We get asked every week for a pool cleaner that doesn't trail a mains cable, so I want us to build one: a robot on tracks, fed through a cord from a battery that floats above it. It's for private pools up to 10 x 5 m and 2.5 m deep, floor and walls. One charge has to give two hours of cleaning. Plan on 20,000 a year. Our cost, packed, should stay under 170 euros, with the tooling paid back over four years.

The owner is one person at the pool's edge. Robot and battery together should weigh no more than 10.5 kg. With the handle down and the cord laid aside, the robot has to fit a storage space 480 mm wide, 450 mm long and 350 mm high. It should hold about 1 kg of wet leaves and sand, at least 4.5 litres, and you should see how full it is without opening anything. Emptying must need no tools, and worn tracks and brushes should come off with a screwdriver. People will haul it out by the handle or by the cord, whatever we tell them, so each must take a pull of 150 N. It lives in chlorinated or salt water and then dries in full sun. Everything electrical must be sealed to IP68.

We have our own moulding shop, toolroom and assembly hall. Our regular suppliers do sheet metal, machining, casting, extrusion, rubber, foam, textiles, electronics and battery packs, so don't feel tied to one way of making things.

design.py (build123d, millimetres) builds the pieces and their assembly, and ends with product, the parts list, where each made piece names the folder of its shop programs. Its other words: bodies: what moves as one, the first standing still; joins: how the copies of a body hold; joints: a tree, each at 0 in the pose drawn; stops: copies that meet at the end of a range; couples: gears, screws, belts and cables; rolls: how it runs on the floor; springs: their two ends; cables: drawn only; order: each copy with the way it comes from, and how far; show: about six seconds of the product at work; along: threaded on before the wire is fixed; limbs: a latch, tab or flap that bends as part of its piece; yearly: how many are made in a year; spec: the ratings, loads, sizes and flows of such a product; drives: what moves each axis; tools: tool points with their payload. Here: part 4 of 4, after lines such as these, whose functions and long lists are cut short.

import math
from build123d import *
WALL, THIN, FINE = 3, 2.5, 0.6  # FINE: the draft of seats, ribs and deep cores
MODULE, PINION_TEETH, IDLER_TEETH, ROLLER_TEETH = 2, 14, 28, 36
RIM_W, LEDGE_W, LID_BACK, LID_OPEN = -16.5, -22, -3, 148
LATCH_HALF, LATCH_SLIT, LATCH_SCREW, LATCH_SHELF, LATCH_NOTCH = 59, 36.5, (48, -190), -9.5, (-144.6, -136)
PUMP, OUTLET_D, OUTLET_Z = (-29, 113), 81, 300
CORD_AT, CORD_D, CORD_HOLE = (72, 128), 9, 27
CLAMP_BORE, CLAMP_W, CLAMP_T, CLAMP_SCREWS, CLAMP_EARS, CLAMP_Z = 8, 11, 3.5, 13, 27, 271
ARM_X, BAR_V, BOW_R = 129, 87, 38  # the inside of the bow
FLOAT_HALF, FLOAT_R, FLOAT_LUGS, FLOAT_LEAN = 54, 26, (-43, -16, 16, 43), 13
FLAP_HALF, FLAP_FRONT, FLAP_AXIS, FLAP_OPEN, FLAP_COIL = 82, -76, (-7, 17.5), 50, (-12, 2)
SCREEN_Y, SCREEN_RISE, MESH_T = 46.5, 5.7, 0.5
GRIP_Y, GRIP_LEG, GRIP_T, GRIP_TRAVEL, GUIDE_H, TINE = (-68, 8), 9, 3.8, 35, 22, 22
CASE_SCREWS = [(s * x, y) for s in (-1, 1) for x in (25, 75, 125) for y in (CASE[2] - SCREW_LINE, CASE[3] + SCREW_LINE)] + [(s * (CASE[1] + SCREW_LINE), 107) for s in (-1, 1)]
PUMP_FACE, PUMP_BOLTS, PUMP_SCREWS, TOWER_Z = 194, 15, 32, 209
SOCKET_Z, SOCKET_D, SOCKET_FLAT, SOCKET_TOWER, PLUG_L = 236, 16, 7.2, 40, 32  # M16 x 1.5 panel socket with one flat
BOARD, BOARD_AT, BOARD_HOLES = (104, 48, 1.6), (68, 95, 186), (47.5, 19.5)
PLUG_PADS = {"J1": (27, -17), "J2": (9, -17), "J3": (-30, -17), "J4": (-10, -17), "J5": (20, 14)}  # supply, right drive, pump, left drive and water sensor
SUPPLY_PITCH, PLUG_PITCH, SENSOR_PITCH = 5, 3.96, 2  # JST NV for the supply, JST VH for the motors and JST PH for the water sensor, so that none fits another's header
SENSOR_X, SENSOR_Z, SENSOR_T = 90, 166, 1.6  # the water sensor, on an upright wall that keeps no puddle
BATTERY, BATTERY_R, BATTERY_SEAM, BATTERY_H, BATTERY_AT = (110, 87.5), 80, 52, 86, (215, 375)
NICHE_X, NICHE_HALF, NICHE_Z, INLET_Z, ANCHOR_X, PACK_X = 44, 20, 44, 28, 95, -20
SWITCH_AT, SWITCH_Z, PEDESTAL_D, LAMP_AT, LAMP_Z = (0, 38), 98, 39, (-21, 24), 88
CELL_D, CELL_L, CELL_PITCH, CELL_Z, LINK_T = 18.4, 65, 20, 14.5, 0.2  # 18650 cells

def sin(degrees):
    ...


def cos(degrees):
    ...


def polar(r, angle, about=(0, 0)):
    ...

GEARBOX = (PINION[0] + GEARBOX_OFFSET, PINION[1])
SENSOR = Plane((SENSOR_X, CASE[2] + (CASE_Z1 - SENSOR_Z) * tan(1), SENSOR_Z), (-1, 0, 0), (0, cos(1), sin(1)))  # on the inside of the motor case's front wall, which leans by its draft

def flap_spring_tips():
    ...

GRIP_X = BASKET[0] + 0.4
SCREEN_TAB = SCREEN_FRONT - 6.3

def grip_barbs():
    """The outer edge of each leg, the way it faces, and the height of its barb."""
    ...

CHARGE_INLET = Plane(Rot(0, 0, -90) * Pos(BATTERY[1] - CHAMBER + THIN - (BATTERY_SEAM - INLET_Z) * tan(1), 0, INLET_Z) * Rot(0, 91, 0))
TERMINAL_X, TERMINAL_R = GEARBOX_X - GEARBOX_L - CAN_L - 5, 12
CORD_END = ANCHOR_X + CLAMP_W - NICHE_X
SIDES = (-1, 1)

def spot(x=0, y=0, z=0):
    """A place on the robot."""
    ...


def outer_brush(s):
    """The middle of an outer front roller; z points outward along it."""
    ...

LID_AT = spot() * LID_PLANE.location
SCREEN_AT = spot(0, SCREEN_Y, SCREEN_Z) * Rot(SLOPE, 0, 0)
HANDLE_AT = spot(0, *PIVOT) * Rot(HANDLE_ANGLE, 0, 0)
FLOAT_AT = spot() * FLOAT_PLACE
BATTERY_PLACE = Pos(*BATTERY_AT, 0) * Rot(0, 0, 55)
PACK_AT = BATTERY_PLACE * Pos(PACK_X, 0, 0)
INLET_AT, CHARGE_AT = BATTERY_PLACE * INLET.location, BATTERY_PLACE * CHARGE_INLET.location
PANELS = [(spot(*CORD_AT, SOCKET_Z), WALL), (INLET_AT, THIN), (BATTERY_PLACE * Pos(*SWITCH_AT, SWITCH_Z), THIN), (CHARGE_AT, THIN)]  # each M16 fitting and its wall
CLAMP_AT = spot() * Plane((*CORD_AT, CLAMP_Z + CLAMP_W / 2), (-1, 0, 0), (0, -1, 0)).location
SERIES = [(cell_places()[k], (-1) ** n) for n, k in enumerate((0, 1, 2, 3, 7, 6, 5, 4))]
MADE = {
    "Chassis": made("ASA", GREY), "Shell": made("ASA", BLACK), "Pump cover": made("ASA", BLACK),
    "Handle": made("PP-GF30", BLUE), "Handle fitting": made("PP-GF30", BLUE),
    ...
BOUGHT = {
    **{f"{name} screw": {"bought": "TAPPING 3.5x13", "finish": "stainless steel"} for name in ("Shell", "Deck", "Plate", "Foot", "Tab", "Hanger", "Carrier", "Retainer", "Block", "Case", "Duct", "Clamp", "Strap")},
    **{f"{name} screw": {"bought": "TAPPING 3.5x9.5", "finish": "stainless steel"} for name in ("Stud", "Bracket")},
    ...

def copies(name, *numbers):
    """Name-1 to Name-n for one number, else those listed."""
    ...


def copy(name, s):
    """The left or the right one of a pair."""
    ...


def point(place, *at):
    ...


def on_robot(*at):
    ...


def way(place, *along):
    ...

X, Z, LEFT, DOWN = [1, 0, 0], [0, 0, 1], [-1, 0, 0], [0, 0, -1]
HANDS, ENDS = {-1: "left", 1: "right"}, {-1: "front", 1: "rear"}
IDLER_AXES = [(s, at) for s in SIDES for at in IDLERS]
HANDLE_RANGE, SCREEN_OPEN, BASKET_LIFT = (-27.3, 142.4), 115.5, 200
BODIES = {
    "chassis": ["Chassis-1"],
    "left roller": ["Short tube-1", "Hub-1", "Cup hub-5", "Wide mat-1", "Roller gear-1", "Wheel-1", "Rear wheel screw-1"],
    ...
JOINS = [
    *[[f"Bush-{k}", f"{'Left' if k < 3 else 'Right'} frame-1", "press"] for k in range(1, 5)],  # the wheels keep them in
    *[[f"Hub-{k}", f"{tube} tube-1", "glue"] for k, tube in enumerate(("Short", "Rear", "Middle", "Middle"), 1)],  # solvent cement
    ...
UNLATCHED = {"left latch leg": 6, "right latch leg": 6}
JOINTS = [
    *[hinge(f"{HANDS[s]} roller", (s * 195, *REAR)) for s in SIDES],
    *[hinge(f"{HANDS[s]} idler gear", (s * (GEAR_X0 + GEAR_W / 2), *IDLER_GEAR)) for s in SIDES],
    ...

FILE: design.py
LIMBS = [
    *[{"name": f"{HANDS[s]} latch leg", "of": "Latch-1", "box": [[min(s * LATCH_SLIT, s * 60), -217, -34], [max(s * LATCH_SLIT, s * 60), -204, -1]],
       "at": point(LID_AT, s * 48, -205.7, -1), "axis": X, "range": [0, 6]} for s in SIDES],
    {"name": "screen tab", "of": "Screen-1", "box": [[-11, SCREEN_TAB - 2.5, -30], [11, SCREEN_TAB + 1.5, -SCREEN_RISE - 0.5]],
     "at": point(SCREEN_AT, 0, SCREEN_TAB - 0.8, -SCREEN_RISE - 0.5), "axis": LEFT, "range": [0, 5]},
    *[{"name": f"{HANDS[s]} {ENDS[end]} tine", "of": f"Basket handle-{(3 + s) // 2}", "box": [[min(y + 2 * end, y - 4 * end), stop - 8, -3], [max(y + 2 * end, y - 4 * end), stop + TINE - 1, 3]],
       "at": on_robot(s * (GRIP_X + GRIP_T / 2), y - 1.25 * end, stop + TINE - 1), "axis": [-end, 0, 0], "range": [0, 4]} for s in SIDES for y, end, stop in grip_barbs()],
]

COUPLES = [
    *[{"follows": f"{HANDS[s]} idler gear", "drive": f"{HANDS[s]} roller", "ratio": -ROLLER_TEETH / IDLER_TEETH, "between": [copy("Idler gear", s), copy("Roller gear", s)]} for s in SIDES],
    *[{"follows": f"{HANDS[s]} pinion", "drive": f"{HANDS[s]} idler gear", "ratio": -IDLER_TEETH / PINION_TEETH, "between": [copy("Pinion", s), copy("Idler gear", s)]} for s in SIDES],
    *[{"follows": f"{HANDS[s]} front wheel", "drive": f"{HANDS[s]} roller", "ratio": 1, "between": [f"Wheel-{3 + s}", f"Wheel-{2 + s}"], "belt": copy("Belt", s)} for s in SIDES],
    *[{"follows": f"idler {k}", "drive": f"{HANDS[s]} roller", "between": [f"Idler-{k}", f"Wheel-{2 + s}"], "belt": copy("Belt", s)} for k, (s, _) in enumerate(IDLER_AXES, 1)],
    *[{"follows": f"{HANDS[s]} brush", "drive": f"{HANDS[s]} front wheel", "ratio": 1, "between": [f"Cup hub-{3 + s}", copy("Coupler", s)]} for s in SIDES],
    {"follows": "middle brush", "drive": "left brush", "ratio": 1, "between": ["Coupler-3", "Cup hub-1"]},
]


def wire(d, colour, *points, place=spot()):
    return {"d": d, "finish": f"{colour} plastic", "through": [["chassis", point(place, *at), way(place, *heading)] for at, heading in points]}


def in_battery(d, colour, *points):
    return wire(d, colour, *points, place=BATTERY_PLACE)


def in_pack(d, colour, *points):
    return wire(d, colour, *points, place=PACK_AT)


def pad(plug_name, pin):
    x, y = PLUG_PADS[plug_name]
    pitch = {"J1": SUPPLY_PITCH, "J5": SENSOR_PITCH}.get(plug_name, PLUG_PITCH)
    return (BOARD_AT[0] + x + pitch * pin, BOARD_AT[1] - y, BOARD_AT[2] - BOARD[2])


PUMP_TAGS = [(*polar(30, 35, PUMP), PUMP_FACE + z + 0.4) for z in (-62, -70)]
PACK_TOP, INLET_TAGS = CELL_Z + CELL_PITCH + CELL_D / 2 + 1.6, NICHE_X - 19
LEADS = ((0, 1, "red"), (1, -1, "black"))
# Rails: 28.8 V from eight cells (33.6 V full; 1.4 A running, 4.2 A peak) through the protection board, the switch (the only stop by hand) and the
# 2 x 1 mm2 cord to J1 and the board's fuse; 3.3 V, 10 mA from the board's regulator for the controller, the motion sensor and the water sensor.
# Charging: 34 V, 1.2 A from the capped socket to the protection board's own input, with the switch off.
# Right and left gearmotor: bridges U2 and U4, J2 and J4, two 0.75 mm2 leads each, held to 1 A. Pump: bridge U3, J3, two 0.75 mm2 leads, held to 2.2 A.
# All three are pulsed down to 24 V; the controller reads their shunts, and backs off or stops at a stall.
# Mean draw: pump 26 W, and 7 W for each track at half its rated torque: 40 W, two hours from the 92 Wh.
# Water sensor: J5, three 0.14 mm2 leads. When it reads dry or its signal is lost, the controller stops all three motors and starts none.
# Lamp: two leads from the protection board. There is no brake and no encoder.
# The leads end in keyed housings, JST NV (10 A) at J1, JST VH at J2 to J4 and JST PH at J5, and have slack to lift the cover; both are left out
CABLES = [
    {"d": CORD_D, "finish": "#4a9bf0 plastic", "through": [
        *[["cord float", point(FLOAT_AT, 0, y, 0), way(FLOAT_AT, 0, 1, 0)] for y in (6 - FLOAT_HALF, FLOAT_HALF)],
        ["chassis", on_robot(54, 141, 470), [0.2, 0.25, 1]], ["chassis", on_robot(172, 311, 560), way(BATTERY_PLACE, 1, 0, 0)], ["chassis", point(BATTERY_PLACE, 215, -52, 200), DOWN],
        ["chassis", point(BATTERY_PLACE, 200, -36, 70), way(BATTERY_PLACE, -0.5, 0.35, -1)], ["chassis", point(INLET_AT, 0, 0, CORD_END), way(INLET_AT, 0, 0, -1)]]},
    *[wire(1.8, colour, ((CORD_AT[0] - 2.5 * s, CORD_AT[1], SOCKET_Z - 20), DOWN), ((CORD_AT[0] - 2.5 * s, CORD_AT[1], 188), DOWN), ((pad("J1", pin)[0] - 6, 122 + 2 * s, 166), (1, -1, 0)), (pad("J1", pin), Z))
      for pin, s, colour in LEADS],
    *[wire(1.8, colour, (pad("J2", pin), DOWN), ((66, 104, 161 + 2 * s), (-1, -0.5, -0.2)), ((42 + 2 * s, GEARBOX[0], 150), DOWN), ((42 + 2 * s, GEARBOX[0], GEARBOX[1] + s * TERMINAL_R + 7), DOWN),
           ((TERMINAL_X, GEARBOX[0], GEARBOX[1] + s * TERMINAL_R), X)) for pin, s, colour in LEADS],
    *[wire(1.8, colour, (pad("J4", pin), DOWN), ((46, 104 + 2 * s, 166), (-1, -0.6, 0)), ((0, 80, 156 + 2 * s), (-1, -0.2, -0.3)), ((-38, 81, GEARBOX[1] + 4 + s * TERMINAL_R), (-1, 0.4, -0.5)),
           ((-TERMINAL_X, GEARBOX[0], GEARBOX[1] + s * TERMINAL_R), (-1, 1, 0))) for pin, s, colour in LEADS],
    *[wire(1.8, colour, (pad("J3", pin), DOWN), ((34 + 3 * pin, 122, 166), (-0.4, 1, -0.8)), ((16 + 3 * pin, 136, 142 - 8 * pin), (-1, 0, -1)), (PUMP_TAGS[pin], (-cos(35), -sin(35), 0)))
      for pin, _, colour in LEADS],
    *[wire(1, colour, (pad("J5", pin), DOWN), (point(SENSOR.location, SENSOR_PITCH * (1 - pin), 4, SENSOR_T), (0, -1, 0))) for pin, colour in enumerate(("red", "black", "white"))],
    in_pack(1.8, "black", ((-CELL_L / 2, *SERIES[0][0]), LEFT), ((-44, -30, 32), Z), ((-34, -30, 53), X), ((-19, -30, PACK_TOP), (1, 0, -1))),
    in_pack(1.8, "red", ((-CELL_L / 2, *SERIES[-1][0]), (-1, 0.3, 0)), ((-41, -26, 45), Z), ((-32, -26, 53), X), ((-19, -26, PACK_TOP), (1, 0, -1))),
    in_battery(1.8, "black", ((PACK_X + 19, -30, PACK_TOP), (1, 0, 1)), ((16, -28, 54), X), ((25, -18, 40), (0, 0.4, -1)), ((INLET_TAGS, 0, INLET_Z - 2.5), (0, 1, 0))),
    in_battery(1.8, "red", ((PACK_X + 4, 19, PACK_TOP), (0, 0.4, 1)), ((-12, 32, 64), (0.4, 0.4, 1)), ((SWITCH_AT[0] - 2.5, SWITCH_AT[1], SWITCH_Z - 19), (0.5, 0, 1))),
    in_battery(1.8, "red", ((SWITCH_AT[0] + 2.5, SWITCH_AT[1], SWITCH_Z - 19), (0.5, 0, -1)), ((20, 30, 58), (0.5, -0.4, -1)), ((25, 18, 40), (0, -0.5, -1)), ((INLET_TAGS, 0, INLET_Z + 2.5), (0, -1, 0))),
    *[in_battery(1.8, colour, ((PACK_X + 2 * s, -36, PACK_TOP), (0, -1, 1)), ((PACK_X + 2 * s, -48, 44), (0, -0.3, -1)), (point(CHARGE_INLET.location, -2.5 * s, 0, -19), X)) for _, s, colour in LEADS],
    *[in_battery(1, colour, ((PACK_X - s, 12, PACK_TOP + 1.6), Z), ((LAMP_AT[0] - s, LAMP_AT[1], BATTERY_H - THIN - 5), Z)) for _, s, colour in LEADS],
    *[in_pack(1, "white", (((-1) ** k * (CELL_L / 2 + 0.2), (a[0] + b[0]) / 2, (a[1] + b[1]) / 2), ((-1) ** k, 0, 0.6)), (((-1) ** k * 38, 2.5 * k - 14, 45), Z), (((-1) ** k * 31, 2.5 * k - 14, 52), (-(-1) ** k, 0, 0)),
              (((-1) ** k * 19, 2.5 * k - 14, PACK_TOP), (-(-1) ** k, 0, -1))) for k, ((a, _), (b, _)) in enumerate(zip(SERIES, SERIES[1:]))],  # balance leads
]


def put(names, heading=None, travel=30, **more):
    step = {"put": [names] if isinstance(names, str) else names, **more}
    return {**step, "from": heading, "travel": travel} if heading else step


def group(name, *steps):
    return {"group": name, "steps": list(steps)}


def side_steps(s):
    hand, n, out, inward = HANDS[s].title(), (s + 1) // 2, [s, 0, 0], [-s, 0, 0]
    return [
        group(f"{HANDS[s]} frame", put(f"{hand} frame-1"), put(copies("Bush", 2 * n + 1, 2 * n + 2), out), put(copy("Idler gear", s), inward), put(copy("Roller gear", s), inward, 45),
              put(copy("Gear cover", s), inward, 40), put(copies("Stud screw", 2 * n + 1, 2 * n + 2), inward)),
        group(f"{HANDS[s]} side", put(f"{hand} plate-1"), put(copies("Idler", *range(3 * n + 1, 3 * n + 4)), inward, 35), put(f"Belt-{n + 1}", inward, 35), put(f"@{HANDS[s]} frame", inward, 40),
              put(copies("Plate screw", *range(5 * n + 1, 5 * n + 6)), inward)),
        put(f"@{HANDS[s]} side", out, 110),
        put(copies("Foot screw", 2 * n + 1, 2 * n + 2) + copies("Tab screw", 2 * n + 1, 2 * n + 2), DOWN, 110),
        put(copies("Wheel", 2 * n + 1, 2 * n + 2), out, 40),
        put([f"Rear wheel screw-{n + 1}", f"Front wheel screw-{n + 1}"], out),
    ]


def brush_steps(s):
    n, along = (s + 1) // 2, way(outer_brush(s), 0, 0, 1)
    return [
        group(f"{HANDS[s]} front roller", put(copy("Outer tube", s)), put(f"Cup hub-{1 + 2 * n}", [-v for v in along]), put(f"Cup hub-{2 + 2 * n}", along), put(f"{HANDS[s].title()} mat-1", in_place="wound")),
        put(f"@{HANDS[s]} front roller", along, 120),
        put(copy("Coupler", s), along),
    ]


def drive_group(s):
    n, out = (s + 1) // 2, [s, 0, 0]
    return group(f"{HANDS[s]} drive", put([copy("Gearmotor", s), copy("Drive shaft", s)]), put("Drive bracket-1" if n else "Left bracket-1", out, 70), put(copies("Gearbox screw", *range(3 * n + 1, 3 * n + 4)), out, 45))


def nose_steps(s):
    out = [s, 0, 0]
    return [put([copy("Bearing outer", s), copy("Bearing inner", s)], out), put(copy("Shaft seal", s), out), put(f"@{HANDS[s]} drive", path=[[-30 * s, 0, 0], [0, 0, 100]])]


def panel_steps(k, fitting, nut_path):
    out = way(PANELS[k - 1][0], 0, 0, 1)
    return [put(f"Panel seal-{k}", out, 35), put(fitting, out, 30), put(f"Panel nut-{k}", path=nut_path)]


def carrier_steps(k):
    return [
        group(f"carrier {k}", put(f"Carrier-{k}"), put(copies("Intake roller", 2 * k - 1, 2 * k), DOWN, 35), put(f"Roller axle-{2 * k - 1}", LEFT, 35), put(f"Roller axle-{2 * k}", X, 35)),
        put(f"@carrier {k}", DOWN, 40),
    ]


LID_UP, SCREEN_UP = way(LID_AT, 0, 0, 1), way(SCREEN_AT, 0, 0, 1)
LID_DOWN, ALONG, BACK = [-v for v in LID_UP], way(BATTERY_PLACE, 1, 0, 0), way(BATTERY_PLACE, -1, 0, 0)
ORDER = [
    put("Chassis-1"),
    put("Drain flap-1", DOWN), put("Flap spring-1", DOWN), put("Flap rod-1", X, 180), put(copies("Rod clip", 2), DOWN),
    group("pump", put(["Pump motor-1", "Pump shaft-1"]), put("Pump plate-1", Z, 60), put(copies("Motor screw", 2), Z, 60)),
    group("block cover", put("Case cover-1"), put("Shaft seal-3", Z), put("Shaft seal-4", Z), *panel_steps(1, "Socket-1", [[0, 0, -70]]), put("@pump", DOWN, 70), put(copies("Bracket screw", 5, 6), DOWN, 95),
          put("Control board-1", DOWN), put(copies("Board screw", 4), DOWN)),
    drive_group(-1), drive_group(1),
    group("block", put("Motor case-1"), *nose_steps(-1), *nose_steps(1), put(copies("Bracket screw", 4), Z, 90), put("Water sensor-1", path=[way(SENSOR.location, 0, 60, 0)]),
          put("Case gasket-1", Z), put("@block cover", Z, 95), put(copies("Case screw", len(CASE_SCREWS)), DOWN, 110),
          put("Impeller-1", Z), put("Impeller screw-1", Z), put("Duct-1", Z), put(copies("Duct screw", 4), Z, 70), put("Duct seal-1", Z, 70), put("Well seal-1", Z)),
    put("@block", Z, 160), put(copies("Block screw", 3), DOWN, 100), *[put(copy(name, s), [s, 0, 0], 40) for s in SIDES for name in ("Pinion", "Pinion screw")],
    put("Skirt-1", DOWN), put(copies("Retainer", 2), DOWN), put(copies("Retainer screw", 2), DOWN),
    group("middle roller", put("Middle tube-1"), put("Hub-3", LEFT), put("Hub-4", X), put("Wide mat-3", in_place="wound"), put("Narrow foam ring-1", LEFT), put("Narrow foam ring-2", X),
          put("Hanger-1", LEFT), put("Hanger-2", X), put("Coupler-3", LEFT), put("Idle coupler-1", X)),
    put("@middle roller", DOWN, 110), put(copies("Hanger screw", 4), Z, 60),
    put("Shell-1", Z, 170), put(copies("Shell screw", 6), DOWN, 170),
    group("bow", put("Handle-1"), put("Handle fitting-1", LEFT, 45), put("Handle fitting-2", X, 45)),
    put("Plug-1", Z, 50), put("Cord-1", Z), put("Clamp block-1", path=[[0, -6, 3], [0, 0, 60]]), put(copies("Clamp screw", 2), Z), put("Cord clamp-1", [0, 1, 0]), put(copies("Clamp screw", 3, 4), [0, 1, 0]),

    put("@bow", Z, 50), put("Pump cover-1", path=[[0, 0, 14], [0, -12, 50]]), put(copies("Deck screw", 4), Z, 40), put("Grille-1", Z),
    *brush_steps(-1), *brush_steps(1),
    group("left half", put("Short tube-1"), put("Hub-1", LEFT), put("Cup hub-5", X), put("Wide mat-1", in_place="wound")),
    group("rear assembly", put("Rear tube-1"), put("Hub-2", X), put("Cup hub-6", LEFT), put("Wide foam ring-1", LEFT, 60), put("Wide mat-2", in_place="wound"),
          put("Rear shaft-1", LEFT, 190), put("@left half", LEFT, 140)),
    put("@rear assembly", [0, 1, 0], 110),
    *side_steps(-1), *side_steps(1),
    *carrier_steps(1), *carrier_steps(2), *carrier_steps(3), put(copies("Carrier screw", 3), DOWN),
    group("top screen", put("Screen-1"), put("Top mesh-1", [-v for v in SCREEN_UP])),
    group("filter", put("Basket-1"), put("Side mesh-1", path=[[8, 0, 0], [0, 0, 180]]), put("Side mesh-2", path=[[-8, 0, 0], [0, 0, 180]]), put("Front mesh-1", path=[[0, 8, 0], [0, 0, 180]]),
          put("Rear mesh-1", path=[[0, -4, 0], [0, 0, 180]]), put("Inlet valve-1", DOWN, 75), put(copies("Basket handle", 2), Z, 90),
          put("@top screen", SCREEN_UP, 40), put("Screen pin-1", LEFT), put("Screen pin-2", X)),
    put("@filter", Z, 200),
    group("cover lid", put("Lid-1"), put("Badge-1", LID_UP), put("Latch-1", way(LID_AT, 0, -1, 0), 40), put(copies("Latch screw", 2), LID_DOWN)),
    put("@cover lid", LID_UP, 50), put("Lid pin-1", LEFT, 90), put("Lid pin-2", X, 90),
    put("Float half-2", path=[way(FLOAT_AT, 0, 0, -6), [0, 0, 120]]), put("Float core-1", way(FLOAT_AT, 0, 0, 1)), put("Float half-1", way(FLOAT_AT, 0, 0, 1)),
    group("pack", put("Cell holder-1"), put(copies("Cell", 8), ALONG, 70), put("Cell holder-2", ALONG), put(copies("Cell link", 1, 3, 5, 7), ALONG), put(copies("Cell link", 2, 4, 6), BACK), put("Protection board-1", Z)),
    group("dome", put("Battery dome-1"), put("Vent-1", Z), put(copies("Strap seal", 2), Z), put("Battery handle-1", Z), put(copies("Strap screw", 2), DOWN, 50), *panel_steps(3, "Switch-1", [[0, 0, -50]]), put("Lamp-1", DOWN, 45)),
    group("battery", put("Battery base-1"), put("Panel seal-2", path=[way(INLET_AT, 0, 0, 10), [0, 0, -50]]), put("Socket-2", path=[way(INLET_AT, 0, 0, 22), [0, 0, -50]]), put("Panel nut-2", path=[way(INLET_AT, 0, 0, -20), [0, 0, 45]]),
          *panel_steps(4, "Socket-3", [way(CHARGE_AT, 0, 0, -20), [0, 0, 45]]), put("Socket cap-1", way(CHARGE_AT, 0, 0, 1)),
          put("@pack", Z, 60), put("Battery gasket-1", Z), put("@dome", Z, 45), put(copies("Battery screw", 8), DOWN, 65),
          put("Plug-2", path=[way(INLET_AT, 0, 0, 11), [0, 0, -50]]), put("Cord clamp-2", DOWN, 45), put("Cord end-1", DOWN, 45), put("Cord clamp-3", DOWN, 45), put(copies("Anchor screw", 2), DOWN, 50)),
    put("@battery", Z, 100),
]

product = {
    "name": "Tracked pool cleaning robot with floating battery",
    "yearly": 20000,
    "pieces": {**{name: {"folder": name.lower().replace(" ", "_"), **piece} for name, piece in MADE.items()}, **BOUGHT},
    "bodies": BODIES,
    "joins": JOINS,
    "joints": JOINTS,
    "limbs": LIMBS,
    "stops": [
        {"joint": "lid", "at": 0, "between": ["Lid-1", "Shell-1"]}, {"joint": "lid", "at": LID_OPEN, "between": ["Lid-1", "Pump cover-1"]},
        {"joint": "handle", "at": HANDLE_RANGE[0], "between": ["Handle-1", "Shell-1"]}, {"joint": "handle", "at": HANDLE_RANGE[1], "between": ["Handle-1", "Lid-1"]},
        {"joint": "drain flap", "at": 0, "between": ["Drain flap-1", "Chassis-1"]}, {"joint": "drain flap", "at": FLAP_OPEN, "between": ["Drain flap-1", "Chassis-1"]},
        {"joint": "basket", "at": 0, "between": ["Basket-1", "Chassis-1"]},
        *[{"joint": f"{HANDS[s]} basket handle", "at": at, "between": [part, "Basket-1"]} for s in SIDES for at, part in ((0, f"Basket handle-{(3 + s) // 2}"), (GRIP_TRAVEL, f"{HANDS[s]} front tine"))],
    ],
    "couples": COUPLES,
    "springs": [{"copy": "Flap spring-1", "from": ["drain flap", on_robot(*flap_spring_tips()[0])], "to": ["chassis", on_robot(*flap_spring_tips()[1])]}],
    "rolls": {"along": [0, -1, 0], "driven_by": "right roller", "wheels": [["left roller", "Wide mat-1"], ["right roller", "Wide mat-2"], ["middle brush", "Wide mat-3"]]},
    "drives": [  # each track has its own motor; it turns by running them at different speeds or against each other
        *[{"joint": f"{HANDS[s]} roller", "by": [copy("Gearmotor", s), copy("Drive shaft", s)], "rated": 1.25, "peak": 2.75, "speed": 252, "brake": False} for s in SIDES],
        {"joint": "impeller", "by": ["Pump motor-1", "Pump shaft-1"], "rated": 0.1, "peak": 0.2, "speed": 12000, "brake": False},
    ],
    "tools": [{"on": "Basket-1", "at": on_robot(0, -50, 150), "payload_kg": 1}],
    "cables": CABLES,
    "order": ORDER,
    "show": [
        {"move": {"left roller": 360, "right roller": 360, "impeller": 2160}, "seconds": 1.8, "steady": True},
        {"move": {"left roller": 0, "right roller": 0, "impeller": 4320}, "seconds": 1.8, "steady": True},
        {"move": UNLATCHED, "seconds": 0.2},
        {"move": {"lid": 127}, "seconds": 0.8},
        {"move": {"left basket handle": GRIP_TRAVEL, "right basket handle": GRIP_TRAVEL, "screen tab": 5}, "seconds": 0.4},
        {"move": {"basket": 110}, "seconds": 0.8},
        {"move": {"screen": 75}, "seconds": 0.6},
    ],
    "spec": {"grams": 9100, "volts": 28.8, "watts": 40, "ip": 68, "run_hours": 2,
             "loads": [{"on": "Handle-1", "newtons": 150, "way": way(HANDLE_AT, 0, 1, 0), "at": point(HANDLE_AT, 0, BAR_V, 0)},
                       {"on": "Clamp block-1", "newtons": 150, "way": Z, "at": point(CLAMP_AT, 0, 0, CLAMP_BORE / 2)},  # it is drawn up by its cord
                       *[{"joint": f"{HANDS[s]} roller", "newton_metres": 1.25} for s in SIDES]]},
}
